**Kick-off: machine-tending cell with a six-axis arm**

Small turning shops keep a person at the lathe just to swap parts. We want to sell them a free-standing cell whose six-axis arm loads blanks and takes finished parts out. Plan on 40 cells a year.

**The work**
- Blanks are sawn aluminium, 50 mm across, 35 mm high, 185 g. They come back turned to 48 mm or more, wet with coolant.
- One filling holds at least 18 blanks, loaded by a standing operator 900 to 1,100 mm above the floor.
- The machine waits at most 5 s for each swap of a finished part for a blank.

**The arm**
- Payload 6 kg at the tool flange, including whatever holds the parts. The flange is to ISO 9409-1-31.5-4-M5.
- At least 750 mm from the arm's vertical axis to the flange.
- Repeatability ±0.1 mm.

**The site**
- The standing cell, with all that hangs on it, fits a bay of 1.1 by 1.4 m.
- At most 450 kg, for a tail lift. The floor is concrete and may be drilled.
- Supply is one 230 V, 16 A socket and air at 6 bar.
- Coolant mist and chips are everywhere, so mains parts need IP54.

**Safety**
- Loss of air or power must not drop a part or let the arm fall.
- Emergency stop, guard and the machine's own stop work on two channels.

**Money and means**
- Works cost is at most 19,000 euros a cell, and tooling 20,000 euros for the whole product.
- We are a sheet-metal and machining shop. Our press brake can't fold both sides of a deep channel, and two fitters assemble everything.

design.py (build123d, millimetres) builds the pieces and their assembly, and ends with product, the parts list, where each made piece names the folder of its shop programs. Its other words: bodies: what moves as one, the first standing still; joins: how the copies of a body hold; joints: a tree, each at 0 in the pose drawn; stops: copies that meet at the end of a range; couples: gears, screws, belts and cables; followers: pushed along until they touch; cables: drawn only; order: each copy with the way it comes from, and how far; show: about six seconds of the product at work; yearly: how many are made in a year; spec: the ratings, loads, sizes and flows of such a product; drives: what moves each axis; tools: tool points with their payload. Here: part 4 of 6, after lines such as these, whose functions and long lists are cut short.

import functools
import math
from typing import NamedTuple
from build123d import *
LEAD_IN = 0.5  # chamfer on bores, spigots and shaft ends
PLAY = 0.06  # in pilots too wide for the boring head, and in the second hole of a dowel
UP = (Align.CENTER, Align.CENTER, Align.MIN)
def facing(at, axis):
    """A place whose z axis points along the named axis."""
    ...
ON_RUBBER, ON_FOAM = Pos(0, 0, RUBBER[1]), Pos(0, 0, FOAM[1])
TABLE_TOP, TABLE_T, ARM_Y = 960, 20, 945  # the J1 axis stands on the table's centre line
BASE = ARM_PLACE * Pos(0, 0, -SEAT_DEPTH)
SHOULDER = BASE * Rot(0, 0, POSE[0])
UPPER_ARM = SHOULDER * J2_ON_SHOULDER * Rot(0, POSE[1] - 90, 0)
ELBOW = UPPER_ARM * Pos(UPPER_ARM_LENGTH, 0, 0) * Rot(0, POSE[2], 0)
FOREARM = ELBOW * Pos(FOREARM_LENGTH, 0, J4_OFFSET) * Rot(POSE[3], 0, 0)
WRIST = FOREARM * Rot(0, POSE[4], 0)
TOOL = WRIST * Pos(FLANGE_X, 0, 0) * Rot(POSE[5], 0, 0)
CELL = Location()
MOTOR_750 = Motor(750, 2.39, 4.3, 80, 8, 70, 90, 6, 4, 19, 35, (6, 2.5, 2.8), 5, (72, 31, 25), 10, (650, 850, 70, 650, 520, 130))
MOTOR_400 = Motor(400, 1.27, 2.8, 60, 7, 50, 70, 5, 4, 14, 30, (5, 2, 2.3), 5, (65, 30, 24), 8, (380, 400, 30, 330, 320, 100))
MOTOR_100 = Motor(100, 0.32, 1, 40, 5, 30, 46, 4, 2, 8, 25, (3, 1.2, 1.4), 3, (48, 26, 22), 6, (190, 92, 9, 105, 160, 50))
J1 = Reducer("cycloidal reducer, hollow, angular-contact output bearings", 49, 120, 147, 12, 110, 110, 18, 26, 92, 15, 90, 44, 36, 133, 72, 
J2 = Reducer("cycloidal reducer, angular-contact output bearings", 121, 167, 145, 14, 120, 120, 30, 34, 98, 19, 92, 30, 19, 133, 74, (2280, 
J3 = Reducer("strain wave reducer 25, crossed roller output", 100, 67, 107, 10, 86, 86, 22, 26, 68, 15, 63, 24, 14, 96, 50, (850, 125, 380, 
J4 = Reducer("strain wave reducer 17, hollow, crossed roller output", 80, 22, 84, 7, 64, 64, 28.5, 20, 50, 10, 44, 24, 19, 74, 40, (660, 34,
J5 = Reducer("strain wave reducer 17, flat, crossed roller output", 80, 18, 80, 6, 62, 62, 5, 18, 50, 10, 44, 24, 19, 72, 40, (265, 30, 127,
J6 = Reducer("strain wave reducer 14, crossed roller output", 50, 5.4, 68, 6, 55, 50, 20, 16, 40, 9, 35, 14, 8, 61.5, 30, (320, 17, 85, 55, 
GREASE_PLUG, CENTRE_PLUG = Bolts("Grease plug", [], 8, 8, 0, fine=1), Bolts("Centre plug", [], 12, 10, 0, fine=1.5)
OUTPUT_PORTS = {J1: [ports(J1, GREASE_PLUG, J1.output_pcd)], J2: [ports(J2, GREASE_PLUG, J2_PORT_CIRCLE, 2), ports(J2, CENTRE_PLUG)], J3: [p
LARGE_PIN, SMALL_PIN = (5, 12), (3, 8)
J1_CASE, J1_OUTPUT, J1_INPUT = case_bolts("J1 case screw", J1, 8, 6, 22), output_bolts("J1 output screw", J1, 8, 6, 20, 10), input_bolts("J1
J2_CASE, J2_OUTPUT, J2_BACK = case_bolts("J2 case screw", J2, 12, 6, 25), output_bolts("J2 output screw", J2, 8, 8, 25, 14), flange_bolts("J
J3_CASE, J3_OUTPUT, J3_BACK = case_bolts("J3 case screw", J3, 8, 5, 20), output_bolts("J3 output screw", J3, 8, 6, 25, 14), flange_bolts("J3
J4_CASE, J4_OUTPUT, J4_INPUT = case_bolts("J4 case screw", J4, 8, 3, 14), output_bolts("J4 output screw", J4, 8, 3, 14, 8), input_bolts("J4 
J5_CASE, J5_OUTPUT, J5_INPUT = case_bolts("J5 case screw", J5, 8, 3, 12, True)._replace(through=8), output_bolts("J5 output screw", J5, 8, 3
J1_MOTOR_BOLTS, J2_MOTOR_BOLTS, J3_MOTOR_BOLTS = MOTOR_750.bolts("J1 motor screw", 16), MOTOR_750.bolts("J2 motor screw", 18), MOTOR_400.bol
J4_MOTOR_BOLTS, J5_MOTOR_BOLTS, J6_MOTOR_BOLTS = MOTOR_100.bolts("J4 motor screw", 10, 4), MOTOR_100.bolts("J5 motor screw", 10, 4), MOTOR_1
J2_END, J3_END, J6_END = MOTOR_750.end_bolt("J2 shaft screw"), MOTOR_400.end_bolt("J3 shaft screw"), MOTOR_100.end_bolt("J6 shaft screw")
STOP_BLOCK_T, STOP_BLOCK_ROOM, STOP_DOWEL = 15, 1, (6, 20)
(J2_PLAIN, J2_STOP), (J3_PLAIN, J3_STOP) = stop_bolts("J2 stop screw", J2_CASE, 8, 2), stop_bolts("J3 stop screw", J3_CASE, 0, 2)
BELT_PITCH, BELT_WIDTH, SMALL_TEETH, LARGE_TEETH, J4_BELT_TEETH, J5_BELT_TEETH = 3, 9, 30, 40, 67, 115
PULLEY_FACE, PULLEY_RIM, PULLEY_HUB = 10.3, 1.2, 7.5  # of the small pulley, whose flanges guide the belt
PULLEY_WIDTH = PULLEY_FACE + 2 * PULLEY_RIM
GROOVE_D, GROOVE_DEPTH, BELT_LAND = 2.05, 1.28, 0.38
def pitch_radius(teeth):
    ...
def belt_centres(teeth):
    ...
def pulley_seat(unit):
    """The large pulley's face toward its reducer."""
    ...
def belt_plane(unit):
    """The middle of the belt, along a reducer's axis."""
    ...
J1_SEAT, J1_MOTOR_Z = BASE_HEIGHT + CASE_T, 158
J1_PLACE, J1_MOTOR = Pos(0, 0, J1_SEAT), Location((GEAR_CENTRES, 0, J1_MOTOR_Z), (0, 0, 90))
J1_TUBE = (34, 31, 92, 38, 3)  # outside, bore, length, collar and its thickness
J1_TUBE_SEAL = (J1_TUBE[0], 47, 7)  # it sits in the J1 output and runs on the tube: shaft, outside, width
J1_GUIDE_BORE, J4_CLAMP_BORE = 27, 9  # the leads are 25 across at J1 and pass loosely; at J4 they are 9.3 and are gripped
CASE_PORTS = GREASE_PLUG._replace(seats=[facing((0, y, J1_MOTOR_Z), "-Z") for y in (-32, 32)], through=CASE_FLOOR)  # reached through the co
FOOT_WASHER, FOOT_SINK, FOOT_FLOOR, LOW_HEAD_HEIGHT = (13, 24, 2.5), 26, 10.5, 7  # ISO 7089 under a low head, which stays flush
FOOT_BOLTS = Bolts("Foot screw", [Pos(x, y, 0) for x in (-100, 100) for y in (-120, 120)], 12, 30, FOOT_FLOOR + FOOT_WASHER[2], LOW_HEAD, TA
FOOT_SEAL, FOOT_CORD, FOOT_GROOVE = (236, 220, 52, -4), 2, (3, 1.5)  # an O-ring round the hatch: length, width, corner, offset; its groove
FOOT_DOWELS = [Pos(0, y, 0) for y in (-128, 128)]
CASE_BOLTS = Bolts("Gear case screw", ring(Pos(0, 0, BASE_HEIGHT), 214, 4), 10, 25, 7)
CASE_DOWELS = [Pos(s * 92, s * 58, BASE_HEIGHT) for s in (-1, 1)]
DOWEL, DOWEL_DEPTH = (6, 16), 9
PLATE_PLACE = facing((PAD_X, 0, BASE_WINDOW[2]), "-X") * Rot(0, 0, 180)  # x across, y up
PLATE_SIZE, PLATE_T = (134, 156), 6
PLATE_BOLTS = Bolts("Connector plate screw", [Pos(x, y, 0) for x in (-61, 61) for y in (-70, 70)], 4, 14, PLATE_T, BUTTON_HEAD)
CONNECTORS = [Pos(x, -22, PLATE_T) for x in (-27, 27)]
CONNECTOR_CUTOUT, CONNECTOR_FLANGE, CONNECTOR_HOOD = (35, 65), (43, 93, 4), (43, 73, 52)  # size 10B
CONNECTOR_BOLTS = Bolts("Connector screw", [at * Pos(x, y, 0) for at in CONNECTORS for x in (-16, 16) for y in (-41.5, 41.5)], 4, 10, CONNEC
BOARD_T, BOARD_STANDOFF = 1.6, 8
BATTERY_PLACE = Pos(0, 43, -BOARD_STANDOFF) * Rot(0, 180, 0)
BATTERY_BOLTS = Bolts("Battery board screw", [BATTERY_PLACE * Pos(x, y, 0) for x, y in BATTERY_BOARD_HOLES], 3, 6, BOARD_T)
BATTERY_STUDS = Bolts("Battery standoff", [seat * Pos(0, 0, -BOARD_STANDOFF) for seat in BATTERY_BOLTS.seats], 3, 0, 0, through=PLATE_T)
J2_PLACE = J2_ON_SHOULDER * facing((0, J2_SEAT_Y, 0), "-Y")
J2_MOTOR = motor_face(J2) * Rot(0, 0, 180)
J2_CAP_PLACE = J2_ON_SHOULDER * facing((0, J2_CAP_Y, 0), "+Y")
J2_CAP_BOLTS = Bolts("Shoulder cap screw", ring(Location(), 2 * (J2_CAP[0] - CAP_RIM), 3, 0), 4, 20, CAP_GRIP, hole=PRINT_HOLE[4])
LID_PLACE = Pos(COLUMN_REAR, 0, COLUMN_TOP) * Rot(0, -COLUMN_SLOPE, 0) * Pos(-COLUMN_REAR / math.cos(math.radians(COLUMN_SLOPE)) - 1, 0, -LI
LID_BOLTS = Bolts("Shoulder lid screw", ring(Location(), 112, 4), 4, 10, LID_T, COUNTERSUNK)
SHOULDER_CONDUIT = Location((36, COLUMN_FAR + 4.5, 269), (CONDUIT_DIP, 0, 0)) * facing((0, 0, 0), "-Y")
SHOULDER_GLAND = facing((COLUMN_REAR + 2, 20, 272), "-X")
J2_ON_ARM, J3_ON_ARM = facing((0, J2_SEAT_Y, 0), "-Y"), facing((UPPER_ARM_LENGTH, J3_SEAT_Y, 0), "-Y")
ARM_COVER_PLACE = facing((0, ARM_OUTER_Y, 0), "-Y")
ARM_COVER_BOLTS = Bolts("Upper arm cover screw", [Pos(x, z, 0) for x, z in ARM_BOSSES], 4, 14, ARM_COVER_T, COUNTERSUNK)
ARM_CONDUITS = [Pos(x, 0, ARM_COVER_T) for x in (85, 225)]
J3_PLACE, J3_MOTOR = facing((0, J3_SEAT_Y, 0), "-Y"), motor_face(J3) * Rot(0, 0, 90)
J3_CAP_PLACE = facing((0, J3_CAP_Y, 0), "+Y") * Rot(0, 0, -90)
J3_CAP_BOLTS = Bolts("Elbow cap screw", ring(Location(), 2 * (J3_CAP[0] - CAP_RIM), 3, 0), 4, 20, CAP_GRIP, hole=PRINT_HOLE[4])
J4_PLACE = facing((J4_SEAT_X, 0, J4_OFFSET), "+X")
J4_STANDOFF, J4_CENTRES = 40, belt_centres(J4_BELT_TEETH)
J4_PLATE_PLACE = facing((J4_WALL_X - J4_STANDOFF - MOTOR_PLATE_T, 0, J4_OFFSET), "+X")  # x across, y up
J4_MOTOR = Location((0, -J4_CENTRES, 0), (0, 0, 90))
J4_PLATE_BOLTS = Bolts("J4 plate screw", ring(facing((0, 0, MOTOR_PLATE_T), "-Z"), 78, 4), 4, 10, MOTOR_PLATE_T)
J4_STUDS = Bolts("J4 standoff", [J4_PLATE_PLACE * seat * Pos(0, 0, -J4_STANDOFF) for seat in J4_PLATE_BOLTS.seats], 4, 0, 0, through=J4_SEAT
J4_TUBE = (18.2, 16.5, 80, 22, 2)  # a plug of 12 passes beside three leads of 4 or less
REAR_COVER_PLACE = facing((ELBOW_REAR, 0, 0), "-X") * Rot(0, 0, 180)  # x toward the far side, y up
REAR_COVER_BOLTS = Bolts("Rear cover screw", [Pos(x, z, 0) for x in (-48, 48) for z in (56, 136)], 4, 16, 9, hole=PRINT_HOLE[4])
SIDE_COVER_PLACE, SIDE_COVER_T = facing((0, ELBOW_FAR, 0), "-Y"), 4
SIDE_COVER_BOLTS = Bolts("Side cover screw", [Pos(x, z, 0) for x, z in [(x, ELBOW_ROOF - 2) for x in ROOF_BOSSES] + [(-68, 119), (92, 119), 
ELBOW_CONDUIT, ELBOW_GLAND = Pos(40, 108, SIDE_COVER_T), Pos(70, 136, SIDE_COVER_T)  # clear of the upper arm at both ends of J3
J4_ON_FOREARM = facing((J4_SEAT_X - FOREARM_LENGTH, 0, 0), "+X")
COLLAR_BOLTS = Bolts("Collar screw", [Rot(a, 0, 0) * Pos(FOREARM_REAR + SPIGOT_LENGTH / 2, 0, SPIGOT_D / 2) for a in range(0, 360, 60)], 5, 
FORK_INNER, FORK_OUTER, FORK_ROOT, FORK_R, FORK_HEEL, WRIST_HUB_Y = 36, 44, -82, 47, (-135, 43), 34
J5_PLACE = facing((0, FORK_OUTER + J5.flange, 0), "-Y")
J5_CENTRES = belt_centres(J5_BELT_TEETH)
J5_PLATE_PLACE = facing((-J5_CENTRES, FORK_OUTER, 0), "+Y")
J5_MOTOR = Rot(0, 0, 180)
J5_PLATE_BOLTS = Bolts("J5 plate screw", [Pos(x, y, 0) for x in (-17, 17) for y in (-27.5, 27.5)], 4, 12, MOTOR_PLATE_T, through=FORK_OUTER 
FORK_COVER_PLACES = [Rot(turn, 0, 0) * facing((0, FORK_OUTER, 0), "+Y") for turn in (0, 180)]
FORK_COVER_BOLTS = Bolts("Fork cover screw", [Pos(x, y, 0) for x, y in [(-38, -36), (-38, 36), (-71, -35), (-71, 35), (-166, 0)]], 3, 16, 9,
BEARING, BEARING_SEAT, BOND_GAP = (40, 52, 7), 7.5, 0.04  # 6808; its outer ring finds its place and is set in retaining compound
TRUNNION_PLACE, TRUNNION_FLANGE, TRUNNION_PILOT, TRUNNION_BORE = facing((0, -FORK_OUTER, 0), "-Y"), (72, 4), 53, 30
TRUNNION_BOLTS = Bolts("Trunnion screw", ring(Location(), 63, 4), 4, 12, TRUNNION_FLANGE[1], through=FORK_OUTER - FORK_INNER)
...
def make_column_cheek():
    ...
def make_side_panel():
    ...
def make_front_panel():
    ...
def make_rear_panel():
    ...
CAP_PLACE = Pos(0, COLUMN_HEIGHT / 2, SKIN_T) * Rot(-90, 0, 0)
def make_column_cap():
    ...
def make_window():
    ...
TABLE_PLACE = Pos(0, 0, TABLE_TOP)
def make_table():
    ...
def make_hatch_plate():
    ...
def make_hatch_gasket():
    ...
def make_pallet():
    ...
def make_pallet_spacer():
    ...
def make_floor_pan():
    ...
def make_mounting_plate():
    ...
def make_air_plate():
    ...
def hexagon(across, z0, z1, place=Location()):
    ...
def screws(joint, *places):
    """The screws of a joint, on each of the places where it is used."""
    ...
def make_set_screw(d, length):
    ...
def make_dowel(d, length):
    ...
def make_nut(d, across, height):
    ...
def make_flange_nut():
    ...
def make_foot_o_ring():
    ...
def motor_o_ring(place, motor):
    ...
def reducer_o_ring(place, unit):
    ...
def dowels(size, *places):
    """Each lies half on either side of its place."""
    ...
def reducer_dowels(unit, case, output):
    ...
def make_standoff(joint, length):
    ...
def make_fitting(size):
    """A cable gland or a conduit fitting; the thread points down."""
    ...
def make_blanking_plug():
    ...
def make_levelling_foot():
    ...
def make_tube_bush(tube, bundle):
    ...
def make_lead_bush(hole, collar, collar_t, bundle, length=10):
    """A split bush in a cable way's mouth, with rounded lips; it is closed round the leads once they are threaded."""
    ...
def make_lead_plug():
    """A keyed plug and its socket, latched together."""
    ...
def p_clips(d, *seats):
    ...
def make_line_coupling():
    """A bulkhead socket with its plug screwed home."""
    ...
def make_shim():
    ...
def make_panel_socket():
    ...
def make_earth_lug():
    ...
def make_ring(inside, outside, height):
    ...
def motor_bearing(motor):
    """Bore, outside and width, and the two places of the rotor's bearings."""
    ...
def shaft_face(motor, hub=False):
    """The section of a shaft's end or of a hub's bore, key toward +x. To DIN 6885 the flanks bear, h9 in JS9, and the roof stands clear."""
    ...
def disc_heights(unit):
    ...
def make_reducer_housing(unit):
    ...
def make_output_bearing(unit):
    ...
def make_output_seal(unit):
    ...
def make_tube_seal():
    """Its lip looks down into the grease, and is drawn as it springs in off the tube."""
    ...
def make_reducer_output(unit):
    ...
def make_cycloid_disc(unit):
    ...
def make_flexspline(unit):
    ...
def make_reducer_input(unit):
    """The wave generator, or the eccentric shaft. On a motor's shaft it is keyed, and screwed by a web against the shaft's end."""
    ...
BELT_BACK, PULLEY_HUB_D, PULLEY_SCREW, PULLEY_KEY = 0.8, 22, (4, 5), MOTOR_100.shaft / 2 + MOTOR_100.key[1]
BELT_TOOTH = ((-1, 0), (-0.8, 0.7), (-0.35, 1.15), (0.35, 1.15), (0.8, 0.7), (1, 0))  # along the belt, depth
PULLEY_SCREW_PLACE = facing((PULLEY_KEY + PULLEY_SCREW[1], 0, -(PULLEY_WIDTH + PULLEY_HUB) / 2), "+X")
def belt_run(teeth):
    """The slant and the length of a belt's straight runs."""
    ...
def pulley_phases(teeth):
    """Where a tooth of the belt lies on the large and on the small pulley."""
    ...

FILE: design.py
def make_belt(teeth):
    """The large pulley turns about the origin, the small one on +x."""
    large, small, centres, (slant, run) = pitch_radius(LARGE_TEETH), pitch_radius(SMALL_TEETH), belt_centres(teeth), belt_run(teeth)
    wrap, length = small * (math.pi - 2 * slant), teeth * BELT_PITCH

    def point(s, h):
        s %= length
        if s < run:
            x, r, angle, along = 0, large, math.pi / 2 - slant, s
        elif s < 2 * run + wrap:
            x, r, angle, along = centres, small, math.pi / 2 - slant - min(s - run, wrap) / small, max(s - run - wrap, 0)
        else:
            x, r, angle, along = 0, large, math.pi / 2 - slant + (length - s) / large, 0
        return x + (r + h) * math.cos(angle) + along * math.sin(angle), (r + h) * math.sin(angle) - along * math.cos(angle)

    inside = Face(Wire.make_polygon([point(k * BELT_PITCH + s, -BELT_LAND - depth) for k in range(teeth) for s, depth in BELT_TOOTH][::-1]))
    with BuildPart() as belt:
        flat_plate((stadium(0, large + BELT_BACK, centres, small + BELT_BACK), [inside]), BELT_WIDTH)
    return belt.part


def make_small_pulley():
    with BuildPart() as pulley:
        pulley_teeth(SMALL_TEETH, -PULLEY_FACE / 2, PULLEY_FACE / 2)
        add([rod(2 * (pitch_radius(SMALL_TEETH) - BELT_LAND) + 4, s * PULLEY_FACE / 2, s * PULLEY_WIDTH / 2) for s in (-1, 1)])
        add(rod(PULLEY_HUB_D, -PULLEY_WIDTH / 2 - PULLEY_HUB, 0))
        cut(prism(shaft_face(MOTOR_100, hub=True), -PULLEY_WIDTH / 2 - PULLEY_HUB, PULLEY_WIDTH / 2))
        cut(rod(PULLEY_SCREW[0], -PULLEY_SCREW[1] - 1, PULLEY_HUB, PULLEY_SCREW_PLACE))
    return pulley.part


# ================================================================ bought: grippers
JAW_BOTTOM, JAW_OUTER, WEDGE_R, WEDGE_SLOPE, PISTON_D, PISTON_Z, PISTON_T = 26, 34, 9, 0.5, 38, 6, 5
PISTON_STROKE = JAW_STROKE / WEDGE_SLOPE
GRIPPER_PORTS = [Rot(0, 0, a) * facing((GRIPPER_D / 2, 0, 12), "+X") for a in (270, 240, 90, 120)]  # air and jaw sensors, on either side


def wedge_radius(z):
    return WEDGE_R + (GRIPPER_HEIGHT - PISTON_STROKE - 1 - z) * WEDGE_SLOPE


def make_gripper_body():
    with BuildPart() as body:
        Cylinder(GRIPPER_D / 2, GRIPPER_HEIGHT, align=UP)
        chamfer(body.edges().filter_by(GeomType.CIRCLE), 1)
        add(rod(GRIPPER_PILOT[0] - 0.04, -GRIPPER_PILOT[1], 0))
        add([rod(9, -1, 6, at) for at in GRIPPER_PORTS])
        cut(rod(PISTON_D + 0.1, PISTON_Z - 1, PISTON_Z + PISTON_T + PISTON_STROKE), rod(2 * wedge_radius(JAW_BOTTOM - PISTON_STROKE) + 0.1, PISTON_Z, GRIPPER_HEIGHT - 0.5))
        for angle in JAW_ANGLES:
            cut(prism(oblong(GRIPPER_D / 2, JAW_WIDTH + 0.1, x=GRIPPER_D / 4 + 4), JAW_BOTTOM - 0.05, GRIPPER_HEIGHT, Rot(0, 0, angle)))
            cut(prism(oblong(GRIPPER_D / 2, JAW_WIDTH + 4.1, x=GRIPPER_D / 4 + 4), JAW_BOTTOM - 0.05, JAW_BOTTOM + 4.05, Rot(0, 0, angle)))
        drill_clear(GRIPPER_BOLTS, sunk=GRIPPER_HEIGHT)
        cut(rod(SMALL_PIN[0] + PLAY, 0, SMALL_PIN[1] / 2 + 1, GRIPPER_PIN))
    return body.part


def make_gripper_piston():
    low, top = JAW_BOTTOM - PISTON_STROKE, GRIPPER_HEIGHT - PISTON_STROKE - 1
    with BuildPart() as piston:
        add(spun((0, PISTON_Z), (PISTON_D / 2, PISTON_Z), (PISTON_D / 2, PISTON_Z + PISTON_T), (wedge_radius(low), PISTON_Z + PISTON_T), (wedge_radius(low), low), (WEDGE_R, top), (0, top)))
    return piston.part


def make_gripper_jaw():
    side = outline((wedge_radius(JAW_BOTTOM), JAW_BOTTOM), (JAW_OUTER, JAW_BOTTOM), (JAW_OUTER, JAW_TOP), (WEDGE_R, JAW_TOP), (WEDGE_R, GRIPPER_HEIGHT - PISTON_STROKE - 1))
    with BuildPart() as jaw:
        add(side_prism(side, -JAW_WIDTH / 2, JAW_WIDTH / 2, draft=0))
        add(prism(oblong(JAW_OUTER - 16, JAW_WIDTH + 4, x=(JAW_OUTER + 16) / 2), JAW_BOTTOM, JAW_BOTTOM + 4))
        add(prism(oblong(JAW_KEY[1], JAW_WIDTH, x=JAW_KEY[0]), JAW_TOP, JAW_TOP + JAW_KEY[2]))
        tap(FINGER_BOLTS.placed(Pos(0, 0, JAW_TOP)))
    return jaw.part


# ================================================================ bought: controls
BARREL_LENGTH, BUTTON_NUT = 40, (22, 27, 5)
PENDANT_STOP, PENDANT_KEY, PENDANT_LEAD = Pos(-66, 76, sum(PENDANT[2:])), Pos(-70, 40, sum(PENDANT[2:])), facing((PENDANT[0] / 2, -86, PENDANT[2] + 10), "+X")
HOOD_GLAND = facing((0, -CONNECTOR_HOOD[1] / 2 - 12, 38), "-Y")
PLUG_D, AIR_PLUG_D = 52, 16  # IEC 60309, 16 A; quick coupling, 7.2 bore
SCREEN, SCREEN_ROOM = (112, 170, 14), 1.5  # width, length, offset


def make_connector():
    """A rectangular socket with its plug latched on."""
    with BuildPart() as connector:
        add(prism(oblong(*CONNECTOR_FLANGE[:2], 3), 0, CONNECTOR_FLANGE[2]))
        add(prism(oblong(CONNECTOR_CUTOUT[0] - 1, CONNECTOR_CUTOUT[1] - 1, 2), -PLATE_T - 10, 0))
        add(prism(oblong(*CONNECTOR_HOOD[:2], 5), CONNECTOR_FLANGE[2], CONNECTOR_FLANGE[2] + CONNECTOR_HOOD[2], draft=2, edge=4))
        add(rod(24, -16, 0, HOOD_GLAND))
        drill_clear(CONNECTOR_BOLTS._replace(seats=CONNECTOR_BOLTS.seats[:4]).seen_from(CONNECTORS[0]))
    return connector.part


def make_button_body(bezel, height):
    with BuildPart() as body:
        add([rod(BUTTON_NUT[0], -BARREL_LENGTH, 0), prism(disc(bezel), 0, height, edge=0.8)])
    return body.part


def make_button_head(d, height, edge):
    with BuildPart() as head:
        add(prism(disc(d), 0, height, edge=edge))
    return head.part


def make_mushroom():
    with BuildPart() as head:
        add(spun((0, 0), (9, 0), (9, 6), (15, 8), (15, 17, 4), (0, 19)))
    return head.part


def make_isolator():
    with BuildPart() as switch:
        add([rod(BUTTON_NUT[0], -BARREL_LENGTH, 0), prism(oblong(64, 64, 6), 0, 8), prism(oblong(12, 48, 5), 8, 32, draft=3)])
    return switch.part

def make_fan():
    size, depth, _ = FAN
    with BuildPart() as fan:
        add(prism(oblong(size, size, 6), -depth, 0))
        Hole(size / 2 - 2)
        add(rod(48, -depth, -4))
        add([prism(oblong(size - 2, 5), -depth, 3 - depth, Rot(0, 0, a)) for a in (0, 90)])
        add([prism(oblong(34, 26, 4, x=38), -0.8, 0.8, Pos(0, 0, -19) * Rot(0, 0, k * 360 / 7) * Rot(40, 0, 0)) for k in range(7)])
        tap(FAN_BOLTS)
    return fan.part


def make_fan_filter():
    """A louvred frame, which holds its mat against the door."""
    size, t = FILTER
    with BuildPart() as frame:
        add(prism(oblong(size, size, 6), 0, t, edge=1.5))
        cut(rod(FILTER_MAT[0], 0, FILTER_MAT[1]), *[prism(slot(2 * round(math.sqrt((FAN[0] / 2 - 4) ** 2 - (10 * k) ** 2)), 6, 0, 10 * k), 0, t) for k in range(-5, 6)])
        drill_clear(FAN_BOLTS)
    return frame.part


def make_filter_mat():
    with BuildPart() as mat:
        Cylinder(FILTER_MAT[0] / 2, FILTER_MAT[1], align=UP)
    return mat.part


def make_door_seal():
    (width, height, corner), (band, t) = DOORWAY, DOOR_SEAL
    with BuildPart() as seal:
        add(prism(oblong(width + 2 * band, height + 2 * band, corner + band), -t / 2, t / 2))
        cut(prism(oblong(width, height, corner), -t, t))
    return seal.part


def make_knuckle():
    """Its welding face looks along +y."""
    d, length, reach = KNUCKLE
    with BuildPart() as knuckle:
        add([rod(d, 0, length), prism(outline((-4, 2), (4, 2), (2, reach), (-2, reach)), 0, length)])
        Hole(HINGE_PIN / 2 + 0.05)
    return knuckle.part


def make_hinge_pin():
    d, length, _ = KNUCKLE
    with BuildPart() as pin:
        add([prism(disc(HINGE_PIN), length, -length, edge=1), prism(disc(d - 1), length, length + 3, edge=2)])
    return pin.part


def make_lock_barrel():
    with BuildPart() as barrel:
        add([prism(lock_section().face(), -LOCK[2], 0), prism(disc(LOCK_HEAD[0]), 0, LOCK_HEAD[1], edge=1)])
        Hole(LOCK_PLUG / 2 + 0.05)
    return barrel.part


def make_lock_plug():
    """The key turns it. Its cranked cam points to +x, and has a ramp that draws the door in."""
    (length, width, t), root, crank = CAM, -LOCK[2] - 0.2, LOCK[0] / 2 + 1
    side = outline((0, root), (0, root - t), (crank + t, root - t), (crank + t, -LOCK_GRIP - t), (length, -LOCK_GRIP - t), (length, -LOCK_GRIP), (crank, -LOCK_GRIP), (crank, root))
    with BuildPart() as plug:
        add([rod(LOCK_PLUG, root, LOCK_HEAD[1]), rod(width, root - t, root), hexagon(8, root - 5.5, root), side_prism(side, -width / 2, width / 2, draft=0)])
        cut(prism(outline((0, -LOCK_GRIP), (width / 2, -LOCK_GRIP - 0.75 * t), (width / 2, -LOCK_GRIP)), crank + t, length, facing((0, 0, 0), "+X")))
        cut(prism(oblong(2.3, 7.8), -LOCK[2] / 2, LOCK_HEAD[1]))
    return plug.part


def make_plate_stud():
    d, length, flange, t = PLATE_STUD
    with BuildPart() as stud:
        add([rod(d, -length, 0), rod(flange, -length, t - length)])
        tap(RACK_BOLTS._replace(seats=[Location()]))
    return stud.part


def make_earth_stud():
    d, length, flange, t = EARTH_STUD
    with BuildPart() as stud:
        add([rod(d, -length, 0), rod(flange, -t, 0)])
    return stud.part


def make_eared_unit(size, fins=0):
    """A drive, controller or valve, with two ears for its screws and a row of sockets in front."""
    width, height, depth = size
    with BuildPart() as unit:
        add([prism(oblong(width, height, 2), 0, depth), prism(oblong(min(width, 30), height + 2 * EAR[0], 3), 0, EAR[1])])
        add([prism(oblong(width / 2, height / 6, 1, y=k * height / 3), depth, depth + 6) for k in (-1, 0, 1)])
        if fins:
            cut(*[prism(oblong(20, height + 1, x=width / 2), 12 + 8 * k, 17 + 8 * k) for k in range(fins)])
        drill_clear(ear_bolts("", [Location()], size))
    return unit.part


def make_shut_off_valve():
    with BuildPart() as valve:
        add(make_eared_unit(SHUT_OFF))
        add([rod(16, SHUT_OFF[2], SHUT_OFF[2] + 10), prism(oblong(SHUT_OFF[0], 8, 3), SHUT_OFF[2] + 10, SHUT_OFF[2] + 24, edge=2)])
    return valve.part


REGULATOR_AXIS, PORT_BOSS = facing((0, 0, REGULATOR[2] / 2 + 2), "+X"), 4
REGULATOR_PORTS = [facing((x, s * REGULATOR[1] / 2, z), "+Y" if s > 0 else "-Y") for x, s, z in ((0, 1, 28), (10, -1, 36), (-10, -1, 36), (0, -1, 18))]  # inlet, two outlets, pressure switch


def make_filter_regulator():
    """The knob is toward +x, the bowl with its drain cock toward -x, the gauge in front."""
    width, height, depth = REGULATOR
    with BuildPart() as unit:
        add([prism(oblong(width, height, 2), 0, depth), prism(oblong(30, height + 2 * EAR[0], 3), 0, EAR[1]), prism(disc(40), depth, depth + 16, edge=2)])
        add(spun((0, -116), (4, -116), (4, -102), (18, -100, 10), (18, 0), (15, 0), (15, 58, 3), (0, 58), place=REGULATOR_AXIS))
        add([rod(12, 0, PORT_BOSS, at) for at in REGULATOR_PORTS])
        drill_clear(ear_bolts("", [Location()], REGULATOR))
    return unit.part


def make_din_rail(length):
    width, height, web, t = DIN_RAIL
    half = [(web / 2, 0), (web / 2, height - t), (width / 2, height - t), (width / 2, height), (web / 2 - t, height), (web / 2 - t, t)]
    with BuildPart() as rail:
        add(prism(outline(*half, *[(-y, z) for y, z in half[::-1]]), -length / 2, length / 2, facing((0, 0, 0), "+X")))
        with Locations(*[(s * (length / 2 - RAIL_SCREW_INSET), 0) for s in (-1, 1)]):
            Hole(DIN_BOLTS.clearance / 2)
    return rail.part


def din_place(name):
    return RAIL_PLACES[name == "Terminals"] * Pos(DIN_UNITS[name][0], 0, 0)


def make_din_unit(name):
    """Its hooks reach behind the rail's flanges."""
    (_, width, height, depth), (rail, top, _, t) = DIN_UNITS[name], DIN_RAIL
    with BuildPart() as unit:
        add([prism(oblong(width, height, 1), top - 3, top + 0.7 * depth), prism(oblong(width, 45, 1), top, top + depth)])
        cut(prism(oblong(width, rail + 0.1), top - t - 0.05, top), prism(oblong(width, rail - 1.2), top - 3, top))
    return unit.part


def make_mains_plug():
    with BuildPart() as plug:
        add(spun((0, 0), (9, 0), (22, 30), (PLUG_D / 2, 34), (PLUG_D / 2, 84), (21.7, 84), (21.7, 120), (0, 120)))
    return plug.part


def make_air_plug():
    with BuildPart() as plug:
        add(spun((3.6, 0), (AIR_PLUG_D / 2, 0), (AIR_PLUG_D / 2, 20), (6, 20), (6, 29), (4.7, 30), (4.7, 32), (6, 33), (5, 35), (5, 40), (3.6, 40)))
    return plug.part


def make_light():
    with BuildPart() as light:
        add(prism(oblong(*LIGHT_SIZE[:2]), 0, LIGHT_SIZE[2], edge=3))
    return light.part


def make_pendant_case():
    width, length, lift, t = PENDANT
    with BuildPart() as case:
        add(prism(oblong(width, length, 14), lift + t - 8, lift + t, draft=15, edge=4))
        add(prism(oblong(width, length, 14), lift + t - 8, lift - 4, draft=14, edge=8))
        add(prism(oblong(110, 60, 12, y=55), lift, SKIN_TOP - TABLE_TOP, draft=8, edge=4))  # the grip with the enabling switch
        add([rod(12, -12, 10, PENDANT_LEAD), *[rod(16, 0, lift, Pos(x, -52, 0)) for x in (-50, 50)]])
        cut(prism(oblong(SCREEN[0] + 2 * SCREEN_ROOM, SCREEN[1] + 2 * SCREEN_ROOM, 3 + SCREEN_ROOM, SCREEN[2]), lift + t - 2.5, lift + t))
    return case.part


def make_pendant_screen():
    with BuildPart() as screen:
        add(prism(oblong(*SCREEN[:2], 3, SCREEN[2]), sum(PENDANT[2:]) - 2, sum(PENDANT[2:]) - 0.5))
    return screen.part


def make_pendant_gasket():
    width, length, x = SCREEN
    with BuildPart() as gasket:
        add(prism(oblong(width + 2 * SCREEN_ROOM, length + 2 * SCREEN_ROOM, 3 + SCREEN_ROOM, x), sum(PENDANT[2:]) - 2.5, sum(PENDANT[2:]) - 2))
        cut(prism(oblong(width - 8, length - 8, 3, x), 0, sum(PENDANT[2:])))
    return gasket.part


def make_pendant_handle():
    with BuildPart() as handle:
        add(prism(oblong(112, PENDANT[2] - 6, 6, 10, PENDANT[2] / 2 - 1), 70, 96, facing((0, 0, 0), "-Y"), edge=3))
        cut(prism(oblong(96, 5, 2, 10, PENDANT[2] / 2 - 1), 69, 97, facing((0, 0, 0), "-Y")))
    return handle.part


# ================================================================ where everything stands
def rail_place(at, x_dir, y_dir):
    return Location(Plane(at, x_dir=x_dir, z_dir=Vector(x_dir).cross(Vector(y_dir))))


SIDE_RAILS = [rail_place((s * POST_X, CELL_DEPTH / 2, z), (-s, 0, 0), (0, 0, up)) for s in (-1, 1) for z, up in ((LOW_RAIL_Z, -1), (HIGH_RAIL_Z, 1))]
CROSS_RAILS = [rail_place((0, y, z), (0, out, 0), (0, 0, 1)) for y, out in ((FRONT_RAIL_Y, -1), (REAR_Y, 1)) for z in (LOW_RAIL_Z, HIGH_RAIL_Z)]
CROSS_RAILS.append(rail_place((0, MID_RAIL_Y, HIGH_RAIL_Z), (0, 1, 0), (0, 0, 1)))
BRACKETS = [place * at * BRACKET_PLACE for places, ats in ((COLUMN_PLACES, COLUMN_BRACKETS), (SIDE_PLACES, SIDE_BRACKETS)) for place in places for at in ats]
TURNED_COLUMNS = [at * Rot(0, 0, turn) for at, turn in zip(COLUMN_PLACES, (180, 0, 0, 180))]  # the long side is outward
BUTTON_COLUMN, BEZEL_T = COLUMN_PLACES[1], 3
BUTTONS = [BUTTON_COLUMN * at for at in (STOP_BUTTON, START_BUTTON, RESET_BUTTON)]
SENSOR_GLAND, POWER_GLAND, ENCODER_GLAND, PRESSURE_GLAND, MAINS_GLAND, BUTTON_GLAND, LIGHT_GLAND, INNER_GLAND = [REAR_PLACE * at for at in REAR_GLANDS + BACK_GLANDS]
SIDE_PLUG, SIDE_GLAND = [at * PENDANT_GLAND for at in SIDE_PLACES]
CABLE_GLANDS, LINE_GLANDS = [ENCODER_GLAND, PRESSURE_GLAND, MAINS_GLAND, INNER_GLAND, SIDE_GLAND], [SENSOR_GLAND, BUTTON_GLAND, LIGHT_GLAND]
SOCKETS, SWITCHES = [[REAR_PLACE * at for at in places] for places in (REAR_SOCKETS, REAR_SWITCHES)]
M20_FITTINGS = [SENSOR_GLAND, *CABLE_GLANDS[:3], *SOCKETS, BUTTON_GLAND, LIGHT_GLAND, INNER_GLAND, SIDE_PLUG, SIDE_GLAND]
MAINS_PLUG, AIR_PLUG = facing((-40, 1114, PLUG_D / 2), "+X"), facing((250, 1215, AIR_PLUG_D / 2), "-X")
DOOR = REAR_PLACE * DOOR_PLACE
DOOR_VENTS, DOOR_LOCKS, DOOR_HINGES = [DOOR * at for at in VENTS], [DOOR * at for at in LOCKS], [REAR_PLACE * at for at in HINGES]
EARTH_STUDS = REAR_PLACE * EARTH_PLACES[0], DOOR * EARTH_PLACES[1]
PANEL_LUG, DOOR_LUG = [at * Pos(0, 0, -EARTH_STUD[3]) * Rot(180, 0, 0) for at in EARTH_STUDS]
RACK_LUG, FRAME_LUG = RACK * EARTH_BOLT.seats[0] * Pos(0, 0, RACK_T), FRAME_EARTH.seats[0]
NEXT_CONTACTOR = DIN_UNITS["Contactor"][1] + 2
GLAND_NUT, TRUNK_NUT = (GLAND[0], GLAND[2], 4), (TRUNK_GLAND[0], TRUNK_GLAND[2], 5)

R1, R2, R3, R4, R5, R6 = BASE * J1_PLACE, SHOULDER * J2_PLACE, ELBOW * J3_PLACE, ELBOW * J4_PLACE, FOREARM * J5_PLACE, WRIST * J6_PLACE  # the reducers
J4_PLATE_AT, J5_PLATE_AT, PLATE_AT = ELBOW * J4_PLATE_PLACE, FOREARM * J5_PLATE_PLACE, BASE * PLATE_PLACE * ON_RUBBER
M1, M2, M3, M4, M5, M6 = BASE * J1_MOTOR, R2 * J2_MOTOR, R3 * J3_MOTOR, J4_PLATE_AT * J4_MOTOR, J5_PLATE_AT * J5_MOTOR, R6 * J6_MOTOR  # the motors
OUT1, OUT2, OUT3, OUT4, OUT5, OUT6 = SHOULDER * J1_PLACE, UPPER_ARM * J2_ON_ARM, UPPER_ARM * J3_ON_ARM, FOREARM * J4_ON_FOREARM, WRIST * J5_PLACE, TOOL * J6_ON_TOOL
J4_BELT, J5_BELT = R4 * Pos(0, 0, belt_plane(J4)) * Rot(0, 0, -90), R5 * Pos(0, 0, belt_plane(J5)) * Rot(0, 180, 0)
J4_PHASES, J5_PHASES = pulley_phases(J4_BELT_TEETH), pulley_phases(J5_BELT_TEETH)
IN4, IN5 = R4 * Rot(0, 0, J4_PHASES[0] - 90), R5 * Rot(0, 0, 180 - J5_PHASES[0])
SMALL_PULLEYS = [belt * Pos(centres, 0, 0) * Rot(0, 0, phases[1]) for belt, centres, phases in ((J4_BELT, J4_CENTRES, J4_PHASES), (J5_BELT, J5_CENTRES, J5_PHASES))]
ROTOR1 = M1 * Rot(0, 0, -90)
ROTOR4, ROTOR5 = [Location(motor.position, pulley.orientation) for motor, pulley in zip((M4, M5), SMALL_PULLEYS)]
IN2, IN3, IN6 = [Location(reducer.position, motor.orientation) for reducer, motor in ((R2, M2), (R3, M3), (R6, M6))]
MOTORS = {MOTOR_750: (M1, M2), MOTOR_400: (M3,), MOTOR_100: (M4, M5, M6)}
LID_AT, ARM_COVER_AT, SIDE_COVER_AT, HATCH_AT = [at * ON_RUBBER for at in (SHOULDER * LID_PLACE, UPPER_ARM * ARM_COVER_PLACE, ELBOW * SIDE_COVER_PLACE, HATCH_PLACE)]
J2_CAP_AT, J3_CAP_AT, REAR_COVER_AT, WRIST_COVER_AT = [at * ON_FOAM for at in (SHOULDER * J2_CAP_PLACE, ELBOW * J3_CAP_PLACE, ELBOW * REAR_COVER_PLACE, WRIST * WRIST_COVER_PLACE)]
FORK_COVERS = [FOREARM * at * ON_FOAM for at in FORK_COVER_PLACES]
CONDUIT_FITTINGS = [SHOULDER * SHOULDER_CONDUIT, *[ARM_COVER_AT * at for at in ARM_CONDUITS], SIDE_COVER_AT * ELBOW_CONDUIT]
COUPLINGS = [SHOULDER * SHOULDER_GLAND, SIDE_COVER_AT * ELBOW_GLAND]
J1_TUBE_AT, J4_TUBE_AT = BASE * Pos(0, 0, J1_MOTOR_Z + J1_TUBE[4]), OUT4 * facing((0, 0, J4.height + J4_OUTPUT.grip), "-Z")
J1_GUIDES = [J1_TUBE_AT, J1_TUBE_AT * facing((0, 0, J1_TUBE[2] - J1_TUBE[4]), "-Z")]
PORTS = [(BASE, CASE_PORTS)] + [(place, plug) for place, unit in ((OUT1, J1), (OUT2, J2), (OUT3, J3), (OUT6, J6)) for plug in OUTPUT_PORTS[unit]]
GREASE_PLUGS, CENTRE_PLUGS = [[place * seat for place, plug in PORTS if plug.name == kind.name for seat in plug.seats] for kind in (GREASE_PLUG, CENTRE_PLUG)]
STOP_BLOCKS = {J2: R2 * stop_place(J2), J3: R3 * stop_place(J3)}
# The leads of J5 and J6 part behind the elbow's side cover, and those of J6 again under the idle fork cover
ELBOW_PLUGS = [ELBOW * facing((5, -26 + 6.5 * i, 134 + 6.5 * j), "-X") for i in (-1, 1) for j in (-1, 1)]
FORK_CLIPS = [FOREARM * FORK_COVER_PLACES[1] * seat for seat in PLUG_CLIPS.seats]
FORK_PLUGS = [FOREARM * facing((PLUG_CLIP_X - LEAD_PLUG[1] / 2, -FORK_OUTER - P_CLIP[0] - LEAD_PLUG[0] / 2, side * PLUG_Z), "+X") for side in (1, -1)]
LINE_CLIPS = [TOOL * TOOL_CLIP.seats[0], AIR_PANEL * AIR_CLIP.seats[0]]
IDLE_BEARING, BEARING_RACE = WRIST_SIDES[1] * Pos(0, 0, -BEARING[2]), (BEARING[0] + BEARING[1]) / 2
GRIPPERS = [TOOL * at for at in GRIPPER_PLACES]
JAWS = [at * Rot(0, 0, angle) * Pos(GRIP_TRAVEL, 0, 0) for at in GRIPPERS for angle in JAW_ANGLES]
FINGERS = [at * Pos(0, 0, JAW_TOP) for at in JAWS]
PALLET_BLANKS = [Pos(x, PALLET_Y + y, TABLE_TOP) for x, y in POCKETS if (x, y) not in EMPTY_POCKETS]


def motor_parts(make, motor):
    part = make(motor)
    return [at * part for at in MOTORS[motor]]


def motor_bearings(motor):
    size, places = motor_bearing(motor)
    return [at * place * make_ring(*size) for at in MOTORS[motor] for place in places]


if __name__ == "__main__":
    post, side_rail, cross_rail, leg, bracket, cap = make_post(), make_side_rail(), make_cross_rail(), make_leg(), make_panel_bracket(), make_column_cap()
    column, side_panel, window, spacer, blank, shim = make_column(), make_side_panel(), make_window(), make_pallet_spacer(), make_blank(), make_shim()
    fork_cover, finger, jaw, drive, large_pulley, small_pulley = make_fork_cover(), make_finger(), make_gripper_jaw(), make_eared_unit(DRIVE, 6), make_large_pulley(), make_small_pulley()
    assembly = Compound(children=[
        *[Location((x, y, POST_MIDDLE), (0, 0, 180 if y == REAR_Y else 0)) * post for x, y in POSTS],  # Post
        *[at * side_rail for at in SIDE_RAILS],  # Side rail
        *[at * cross_rail for at in CROSS_RAILS],  # Cross rail
        *[at * bracket for at in BRACKETS],  # Panel bracket
        *[Pos(x, y, SKIN_BOTTOM) * leg for x, y in POSTS],  # Leg
        *[Pos(x, y, 0) * make_levelling_foot() for x, y in POSTS],  # Levelling foot
        *[Pos(x, y, SKIN_BOTTOM - LEG_LENGTH - FOOT_NUT[1]) * make_nut(FOOT_STUD.d, *FOOT_NUT) for x, y in POSTS],  # Foot nut
        PAN_PLACE * make_floor_pan(),  # Floor pan-1
        *[*screws(PAN_BOLTS, PAN_PLACE)],  # Floor pan screw
        *[PAN_PLACE * at * make_light() for at in LIGHTS],  # Light strip
        TABLE_PLACE * make_table(),  # Table-1
        *[*screws(TABLE_BOLTS, CELL)],  # Table screw
        HATCH_PLACE * make_hatch_gasket(),  # Hatch gasket-1
        HATCH_AT * make_hatch_plate(),  # Hatch plate-1
        *[*screws(HATCH_BOLTS, HATCH_AT)],  # Hatch plate screw
        BUTTON_COLUMN * make_button_column(),  # Button column-1
        *[at * column for at in TURNED_COLUMNS[::3]],  # Column
        TURNED_COLUMNS[2] * make_left_rear_column(),  # Left rear column-1
        *[at * CHEEK_PLACE * make_column_cheek() for at in TURNED_COLUMNS[:2]],  # Column cheek
        *[at * CAP_PLACE * cap for at in COLUMN_PLACES],  # Column cap
        *[*screws(COLUMN_BOLTS, *COLUMN_PLACES)[: -len(AIR_BOLTS.seats)]],  # Column screw
        *[place * at * shim for place in COLUMN_PLACES for at in SHIM_PLACES],  # Column shim
        FRONT_PLACE * make_front_panel(),  # Front panel-1
        REAR_PLACE * make_rear_panel(),  # Rear panel-1
        BOX_PLACE * make_control_box(),  # Control box-1
        *[BOX_PLACE * Pos(0, 0, z) * make_box_side() for z in (-BOX_WIDTH / 2 - SKIN_T, BOX_WIDTH / 2)],  # Box side
        *[RACK * seat * make_plate_stud() for seat in RACK_BOLTS.seats],  # Plate stud
        DOOR * make_door(),  # Door-1
        DOOR * Pos(0, 0, (SKIN_T - DOOR_PLACE.position.Z) / 2) * make_door_seal(),  # Door seal-1
        *[at * half * make_knuckle() for half in (Pos(0, 0, -KNUCKLE[1]), Rot(0, 0, 90)) for at in DOOR_HINGES],  # Hinge knuckle
        *[at * make_hinge_pin() for at in DOOR_HINGES],  # Hinge pin
        *[at * make_lock_barrel() for at in DOOR_LOCKS],  # Lock barrel
        *[at * make_lock_plug() for at in DOOR_LOCKS],  # Lock plug
        *[at * Pos(0, 0, -SKIN_T - LOCK_NUT[1]) * make_nut(LOCK[0], *LOCK_NUT) for at in DOOR_LOCKS],  # Lock nut
        *[*screws(END_BOLTS, FRONT_PLACE, REAR_PLACE)],  # End panel screw
        *[at * side_panel for at in SIDE_PLACES],  # Side panel
        *[at * Pos(0, 0, -PANE_T) * window for at in SIDE_PLACES],  # Window

        *[place * at * facing((0, 0, SKIN_T), "-Z") * make_dowel(*STUD) for place in SIDE_PLACES for at in WINDOW_STUDS],  # Window stud
        *[place * at * facing((0, 0, -PANE_T), "-Z") * make_flange_nut() for place in SIDE_PLACES for at in WINDOW_STUDS],  # Window nut
        *[*screws(SIDE_BOLTS, *SIDE_PLACES)],  # Side panel screw
        *[at * make_fitting(GLAND) for at in CABLE_GLANDS],  # Cable gland
        POWER_GLAND * make_fitting(TRUNK_GLAND),  # Trunk gland-1
        POWER_GLAND * Pos(0, 0, -SKIN_T - TRUNK_NUT[2]) * make_nut(*TRUNK_NUT),  # Trunk gland nut-1
        SOCKETS[0] * make_panel_socket(),  # Guard socket-1
        SOCKETS[1] * make_panel_socket(),  # Machine socket-1
        *[at * make_fitting(LINE_GLAND) for at in LINE_GLANDS],  # Line gland
        SIDE_PLUG * make_blanking_plug(),  # Blanking plug-1
        *[at * Pos(0, 0, -SKIN_T - GLAND_NUT[2]) * make_nut(*GLAND_NUT) for at in M20_FITTINGS],  # Gland nut
        DOOR_VENTS[0] * make_fan(),  # Fan-1
        *[at * Pos(0, 0, SKIN_T) * make_fan_filter() for at in DOOR_VENTS],  # Fan filter
        *[at * Pos(0, 0, SKIN_T) * make_filter_mat() for at in DOOR_VENTS],  # Filter mat
        *[*screws(FAN_BOLTS, *DOOR_VENTS)],  # Fan screw
        *[DOOR_VENTS[1] * seat * Rot(180, 0, 0) * make_nut(*FILTER_NUT) for seat in FAN_BOLTS.seats],  # Filter nut
        REAR_PLACE * ISOLATOR_PLACE * make_isolator(),  # Isolator-1
        *[at * make_earth_stud() for at in EARTH_STUDS],  # Earth stud
        *[at * make_nut(*EARTH_NUT) for at in (PANEL_LUG * Pos(0, 0, EARTH_LUG[2]), RACK * EARTH_BOLT.seats[0] * Rot(180, 0, 0), DOOR_LUG * Pos(0, 0, EARTH_LUG[2]))],  # Earth nut
        *[*screws(FRAME_EARTH, CELL)],  # Frame earth screw
        MAINS_PLUG * make_mains_plug(),  # Mains plug-1
        AIR_PLUG * make_air_plug(),  # Air plug-1
        BUTTONS[0] * make_button_body(28, BEZEL_T),  # Stop button-1
        BUTTONS[0] * Pos(0, 0, BEZEL_T) * make_mushroom(),  # Stop button head-1
        BUTTONS[1] * make_button_body(25, BEZEL_T),  # Start button-1
        BUTTONS[1] * Pos(0, 0, BEZEL_T) * make_button_head(21, 1.5, 1),  # Start button lens-1
        BUTTONS[2] * make_button_body(25, BEZEL_T),  # Reset button-1
        BUTTONS[2] * Pos(0, 0, BEZEL_T) * make_button_head(16, 2, 1),  # Reset button head-1
        SWITCHES[0] * make_button_body(28, BEZEL_T),  # Release button-1
        SWITCHES[0] * Pos(0, 0, BEZEL_T) * make_button_head(21, 1.5, 1),  # Release button head-1
        SWITCHES[1] * make_button_body(28, BEZEL_T),  # Axis selector-1
        SWITCHES[1] * Pos(0, 0, BEZEL_T) * make_button_head(22, 16, 4),  # Axis selector knob-1
        *[at * Pos(0, 0, -SKIN_T - BUTTON_NUT[2]) * make_nut(*BUTTON_NUT) for at in [*BUTTONS, REAR_PLACE * ISOLATOR_PLACE, *SWITCHES]],  # Button nut
        PENDANT_PLACE * make_pendant_case(),  # Pendant-1
        PENDANT_PLACE * make_pendant_screen(),  # Pendant screen-1
        PENDANT_PLACE * make_pendant_gasket(),  # Pendant gasket-1
        PENDANT_PLACE * make_pendant_handle(),  # Pendant handle-1
        PENDANT_PLACE * PENDANT_STOP * make_mushroom(),  # Pendant stop button-1
        PENDANT_PLACE * PENDANT_KEY * make_button_head(22, 24, 6),  # Pendant mode switch-1
        PALLET_PLACE * make_pallet(),  # Pallet-1
        *[at * spacer for at in PALLET_BOLTS.seats],  # Pallet spacer
        *[*screws(PALLET_BOLTS, CELL)],  # Pallet screw
        *[at * blank for at in PALLET_BLANKS + [at * Pos(0, 0, JAW_TOP + FINGER_STEP) for at in GRIPPERS]],  # Blank

        RACK * make_mounting_plate(),  # Mounting plate-1
        *[*screws(RACK_BOLTS, RACK)],  # Mounting plate screw
        *[RACK * at * drive for at in DRIVE_PLACES],  # Servo drive
        *[*screws(DRIVE_BOLTS, RACK)],  # Drive screw
        RACK * CONTROLLER_PLACE * make_eared_unit(CONTROLLER, 4),  # Controller-1
        *[*screws(CONTROLLER_BOLTS, RACK)],  # Controller screw
        RACK * ENCODER_BOX_PLACE * make_eared_unit(ENCODER_BOX),  # Encoder box-1
        *[*screws(ENCODER_BOX_BOLTS, RACK)],  # Encoder box screw
        *[at * make_earth_lug() for at in (RACK_LUG, PANEL_LUG, FRAME_LUG, DOOR_LUG)],  # Earth lug
        *[*screws(EARTH_BOLT, RACK)],  # Earth screw
        RACK * RAIL_PLACES[0] * make_din_rail(RAIL_LENGTHS[0]),  # DIN rail-1
        RACK * RAIL_PLACES[1] * make_din_rail(RAIL_LENGTHS[1]),  # Terminal rail-1
        *[*screws(DIN_BOLTS, RACK)],  # Rail screw
        RACK * din_place("Supply") * make_din_unit("Supply"),  # Supply-1
        RACK * din_place("Safety relay") * make_din_unit("Safety relay"),  # Safety relay-1
        *[RACK * din_place("Contactor") * Pos(k * NEXT_CONTACTOR, 0, 0) * make_din_unit("Contactor") for k in (0, 1)],  # Contactor
        RACK * din_place("Breaker") * make_din_unit("Breaker"),  # Breaker-1
        RACK * din_place("Terminals") * make_din_unit("Terminals"),  # Terminals-1
        *[RACK * at * make_standoff(BRAKE_BOLTS, BOARD_STANDOFF) for at in BRAKE_STUDS.seats],  # Brake board standoff
        RACK * BRAKE_PLACE * make_brake_board(),  # Brake board-1
        *[*screws(BRAKE_BOLTS, RACK)],  # Brake board screw

        AIR_PANEL * make_air_plate(),  # Air plate-1
        *[*screws(AIR_BOLTS, AIR_PANEL)],  # Air plate screw
        AIR_PANEL * SHUT_OFF_PLACE * make_shut_off_valve(),  # Shut-off valve-1
        *[*screws(SHUT_OFF_BOLTS, AIR_PANEL)],  # Shut-off screw
        AIR_PANEL * REGULATOR_PLACE * make_filter_regulator(),  # Filter regulator-1
        *[*screws(REGULATOR_BOLTS, AIR_PANEL)],  # Regulator screw
        *[AIR_PANEL * at * make_eared_unit(VALVE) for at in VALVE_PLACES],  # Valve
        *[*screws(VALVE_BOLTS, AIR_PANEL)],  # Valve screw
        *[*p_clips(LINE_BUNDLE, *LINE_CLIPS)],  # Line clip
        *[*screws(AIR_CLIP, AIR_PANEL)],  # Air plate clip screw
        COUPLINGS[0] * make_line_coupling(),  # Line coupling-1
        COUPLINGS[1] * make_line_coupling(),  # Spiral line coupling-1

        BASE * make_base(),  # Base-1
        BASE * Pos(0, 0, FOOT_GROOVE[1] / 2) * make_foot_o_ring(),  # Foot O-ring-1
        *[*screws(FOOT_BOLTS, BASE)],  # Foot screw
        *[BASE * at * Pos(0, 0, FOOT_FLOOR) * make_ring(*FOOT_WASHER) for at in FOOT_BOLTS.seats],  # Foot washer
        *[*dowels(DOWEL, *[BASE * at for at in FOOT_DOWELS + CASE_DOWELS])],  # Dowel
        BASE * PLATE_PLACE * make_connector_gasket(),  # Connector gasket-1
        PLATE_AT * make_connector_plate(),  # Connector plate-1
        *[*screws(PLATE_BOLTS, PLATE_AT)],  # Connector plate screw
        *[PLATE_AT * at * make_connector() for at in CONNECTORS],  # Connector
        *[*screws(CONNECTOR_BOLTS, PLATE_AT)],  # Connector screw
        *[PLATE_AT * at * make_standoff(BATTERY_BOLTS, BOARD_STANDOFF) for at in BATTERY_STUDS.seats],  # Battery standoff
        PLATE_AT * BATTERY_PLACE * make_battery_board(),  # Battery board-1
        *[*screws(BATTERY_BOLTS, PLATE_AT)],  # Battery board screw
        BASE * make_gear_case(),  # Gear case-1
        *[*screws(CASE_BOLTS, BASE)],  # Gear case screw
        J1_TUBE_AT * make_j1_cable_tube(),  # J1 cable tube-1
        *[at * make_tube_bush(J1_TUBE, J1_GUIDE_BORE) for at in J1_GUIDES],  # J1 cable guide
        *[at * make_set_screw(GREASE_PLUG.d, GREASE_PLUG.length) for at in GREASE_PLUGS],  # Grease plug
        *[at * make_set_screw(CENTRE_PLUG.d, CENTRE_PLUG.length) for at in CENTRE_PLUGS],  # Centre plug
        OUT1 * Pos(0, 0, J1.height - J1_TUBE_SEAL[2] - LEAD_IN) * make_tube_seal(),  # J1 tube seal-1
        R1 * DOG_PLACE * make_j1_stop_dog(),  # J1 stop dog-1
        *[R1 * at * make_stop_buffer() for at in buffer_places(J1)],  # Stop buffer
        R1 * WHEEL_PLACE * make_wheel(),  # Wheel-1
        *[*screws(J1_INPUT, R1)],  # J1 wheel screw
        ROTOR1 * PINION_PLACE * make_pinion(),  # Pinion-1
        ROTOR1 * PINION_PLACE * PINION_SCREW * Pos(0, 0, -1.01) * make_set_screw(4, 6),  # Pinion screw-1
        R1 * make_reducer_housing(J1),  # J1 housing-1
        R1 * make_output_bearing(J1),  # J1 output bearing-1
        R1 * make_output_seal(J1),  # J1 seal-1
        R1 * make_reducer_input(J1),  # J1 eccentric shaft-1
        *[OUT1 * Pos(0, 0, z) * make_cycloid_disc(J1) for z in disc_heights(J1)],  # J1 cycloid disc
        OUT1 * make_reducer_output(J1),  # J1 output-1
        *[*screws(J1_CASE, R1)],  # J1 case screw
        *[*screws(J1_OUTPUT, OUT1)],  # J1 output screw
        *[*reducer_dowels(J1, R1, OUT1)],  # J1 dowel
        *[*screws(J1_MOTOR_BOLTS, M1)],  # J1 motor screw
        motor_o_ring(M1, MOTOR_750),  # J1 motor O-ring-1
        reducer_o_ring(R1, J1),  # J1 reducer O-ring-1

        SHOULDER * make_shoulder(),  # Shoulder-1
        SHOULDER * LID_PLACE * make_lid_gasket(),  # Lid gasket-1
        LID_AT * make_shoulder_lid(),  # Shoulder lid-1
        *[*screws(LID_BOLTS, LID_AT)],  # Shoulder lid screw
        SHOULDER * J2_CAP_PLACE * make_shoulder_cap_gasket(),  # Shoulder cap gasket-1
        J2_CAP_AT * make_shoulder_cap(),  # Shoulder cap-1
        *[*screws(J2_CAP_BOLTS, J2_CAP_AT)],  # Shoulder cap screw
        M2 * make_j2_motor_flange(),  # J2 motor flange-1
        R2 * make_reducer_housing(J2),  # J2 housing-1
        R2 * make_output_bearing(J2),  # J2 output bearing-1
        R2 * make_output_seal(J2),  # J2 seal-1
        IN2 * make_reducer_input(J2),  # J2 eccentric shaft-1
        *[OUT2 * Pos(0, 0, z) * make_cycloid_disc(J2) for z in disc_heights(J2)],  # J2 cycloid disc
        OUT2 * make_reducer_output(J2),  # J2 output-1
        *[*screws(J2_PLAIN, R2)],  # J2 case screw
        STOP_BLOCKS[J2] * make_j2_stop_block(),  # J2 stop block-1
        *[*dowels(STOP_DOWEL, *[at * stop_pin(unit) for unit, at in STOP_BLOCKS.items()])],  # Stop dowel
        *[*screws(J2_STOP, R2)],  # J2 stop screw
        *[*screws(J2_BACK, R2)],  # J2 flange screw
        *[*screws(J2_OUTPUT, OUT2)],  # J2 output screw
        *[*reducer_dowels(J2, R2, OUT2)],  # J2 dowel
        *[*screws(J2_MOTOR_BOLTS, M2)],  # J2 motor screw
        *[*screws(J2_END, M2)],  # J2 shaft screw
        motor_o_ring(M2, MOTOR_750),  # J2 motor O-ring-1
        reducer_o_ring(R2, J2),  # J2 reducer O-ring-1
        *[at * make_fitting(CONDUIT_FITTING) for at in CONDUIT_FITTINGS],  # Conduit fitting

        UPPER_ARM * make_upper_arm(),  # Upper arm-1
        *[OUT2 * at * make_j2_stop_buffer() for at in buffer_places(J2)],  # J2 stop buffer
        *[OUT3 * at * make_j3_stop_buffer() for at in buffer_places(J3)],  # J3 stop buffer
        UPPER_ARM * ARM_COVER_PLACE * make_upper_arm_gasket(),  # Upper arm gasket-1
        ARM_COVER_AT * make_upper_arm_cover(),  # Upper arm cover-1
        *[*screws(ARM_COVER_BOLTS, ARM_COVER_AT)],  # Upper arm cover screw

        ELBOW * make_elbow(),  # Elbow-1
        ELBOW * J3_CAP_PLACE * make_elbow_cap_gasket(),  # Elbow cap gasket-1
        J3_CAP_AT * make_elbow_cap(),  # Elbow cap-1
        *[*screws(J3_CAP_BOLTS, J3_CAP_AT)],  # Elbow cap screw
        ELBOW * REAR_COVER_PLACE * make_rear_cover_gasket(),  # Rear cover gasket-1
        REAR_COVER_AT * make_rear_cover(),  # Rear cover-1
        *[*screws(REAR_COVER_BOLTS, REAR_COVER_AT)],  # Rear cover screw
        *[at * make_lead_plug() for at in ELBOW_PLUGS + FORK_PLUGS],  # Lead plug
        ELBOW * SIDE_COVER_PLACE * make_side_cover_gasket(),  # Side cover gasket-1
        SIDE_COVER_AT * make_side_cover(),  # Side cover-1
        *[*screws(SIDE_COVER_BOLTS, SIDE_COVER_AT)],  # Side cover screw
        M3 * make_j3_motor_flange(),  # J3 motor flange-1
        R3 * make_reducer_housing(J3),  # J3 housing-1
        R3 * make_output_bearing(J3),  # J3 output bearing-1
        R3 * make_output_seal(J3),  # J3 seal-1
        IN3 * make_reducer_input(J3),  # J3 wave generator-1
        OUT3 * make_flexspline(J3),  # J3 flexspline-1
        OUT3 * make_reducer_output(J3),  # J3 output-1
        *[*screws(J3_PLAIN, R3)],  # J3 case screw
        STOP_BLOCKS[J3] * make_j3_stop_block(),  # J3 stop block-1
        *[*screws(J3_STOP, R3)],  # J3 stop screw
        *[*screws(J3_BACK, R3)],  # J3 flange screw
        *[*screws(J3_OUTPUT, OUT3)],  # J3 output screw
        *[*reducer_dowels(J3, R3, OUT3)],  # J3 dowel
        *[*screws(J3_MOTOR_BOLTS, M3)],  # J3 motor screw
        *[*screws(J3_END, M3)],  # J3 shaft screw
        motor_o_ring(M3, MOTOR_400),  # J3 motor O-ring-1
        reducer_o_ring(R3, J3),  # J3 reducer O-ring-1
        R4 * make_reducer_housing(J4),  # J4 housing-1
        R4 * make_output_bearing(J4),  # J4 output bearing-1
        R4 * make_output_seal(J4),  # J4 seal-1
        IN4 * make_reducer_input(J4),  # J4 wave generator-1
        OUT4 * make_flexspline(J4),  # J4 flexspline-1
        OUT4 * make_reducer_output(J4),  # J4 output-1
        *[*screws(J4_CASE, R4)],  # J4 case screw
        *[*screws(J4_INPUT, IN4)],  # J4 pulley screw
        *[*screws(J4_OUTPUT, OUT4)],  # J4 output screw
        *[*reducer_dowels(J4, R4, OUT4)],  # J4 dowel
        *[ELBOW * at * make_standoff(J4_PLATE_BOLTS, J4_STANDOFF) for at in J4_STUDS.seats],  # J4 standoff
        J4_PLATE_AT * make_j4_motor_plate(),  # J4 motor plate-1
        *[*screws(J4_PLATE_BOLTS, J4_PLATE_AT)],  # J4 plate screw
        *[*screws(J4_MOTOR_BOLTS, M4)],  # J4 motor screw
        J4_BELT * Pos(0, 0, -BELT_WIDTH / 2) * make_belt(J4_BELT_TEETH),  # J4 belt-1
        *[at * pulley_seat(unit) * large_pulley for at, unit in ((IN4, J4), (IN5, J5))],  # Large pulley
        *[at * small_pulley for at in SMALL_PULLEYS],  # Small pulley
        *[at * PULLEY_SCREW_PLACE * make_set_screw(*PULLEY_SCREW) for at in SMALL_PULLEYS],  # Pulley set screw

        OUT4 * make_forearm_flange(),  # Forearm flange-1
        J4_TUBE_AT * make_j4_cable_tube(),  # J4 cable tube-1
        J4_TUBE_AT * make_tube_bush(J4_TUBE, J4_CLAMP_BORE),  # J4 cable clamp-1
        FOREARM * make_forearm(),  # Forearm-1

        *[*screws(COLLAR_BOLTS, FOREARM)],  # Collar screw
        *[FOREARM * at * make_fork_gasket() for at in FORK_COVER_PLACES],  # Fork gasket
        *[at * fork_cover for at in FORK_COVERS],  # Fork cover
        *[*screws(FORK_COVER_BOLTS, *FORK_COVERS)],  # Fork cover screw
        R5 * make_reducer_housing(J5),  # J5 housing-1
        R5 * make_output_bearing(J5),  # J5 output bearing-1
        R5 * make_output_seal(J5),  # J5 seal-1
        IN5 * make_reducer_input(J5),  # J5 wave generator-1
        OUT5 * make_flexspline(J5),  # J5 flexspline-1
        OUT5 * make_reducer_output(J5),  # J5 output-1
        *[*screws(J5_CASE, R5)],  # J5 case screw
        *[*screws(J5_INPUT, IN5)],  # J5 pulley screw
        *[*screws(J5_OUTPUT, OUT5)],  # J5 output screw
        *[*reducer_dowels(J5, R5, OUT5)],  # J5 dowel
        J5_PLATE_AT * make_j5_motor_plate(),  # J5 motor plate-1
        *[*screws(J5_PLATE_BOLTS, J5_PLATE_AT)],  # J5 plate screw
        *[*screws(J5_MOTOR_BOLTS, M5)],  # J5 motor screw
        J5_BELT * Pos(0, 0, -BELT_WIDTH / 2) * make_belt(J5_BELT_TEETH),  # J5 belt-1
        FOREARM * TRUNNION_PLACE * make_trunnion(),  # Trunnion-1
        *[*screws(TRUNNION_BOLTS, FOREARM * TRUNNION_PLACE)],  # Trunnion screw
        FOREARM * TRUNNION_PLACE * Rot(180, 0, 0) * make_lead_bush(*J5_GUIDE),  # J5 cable guide-1
        *[*p_clips(LEAD_PLUG[0], *FORK_CLIPS)],  # Plug clip
        *[*screws(PLUG_CLIPS, FOREARM * FORK_COVER_PLACES[1])],  # Plug clip screw
        FOREARM * make_line_guide(),  # Line guide-1
        *[*screws(GUIDE_BOLTS, FOREARM)],  # Line guide screw
        FOREARM * IDLE_BEARING * make_ring(BEARING[0], BEARING_RACE - 0.1, BEARING[2]),  # Idle bearing inner ring-1
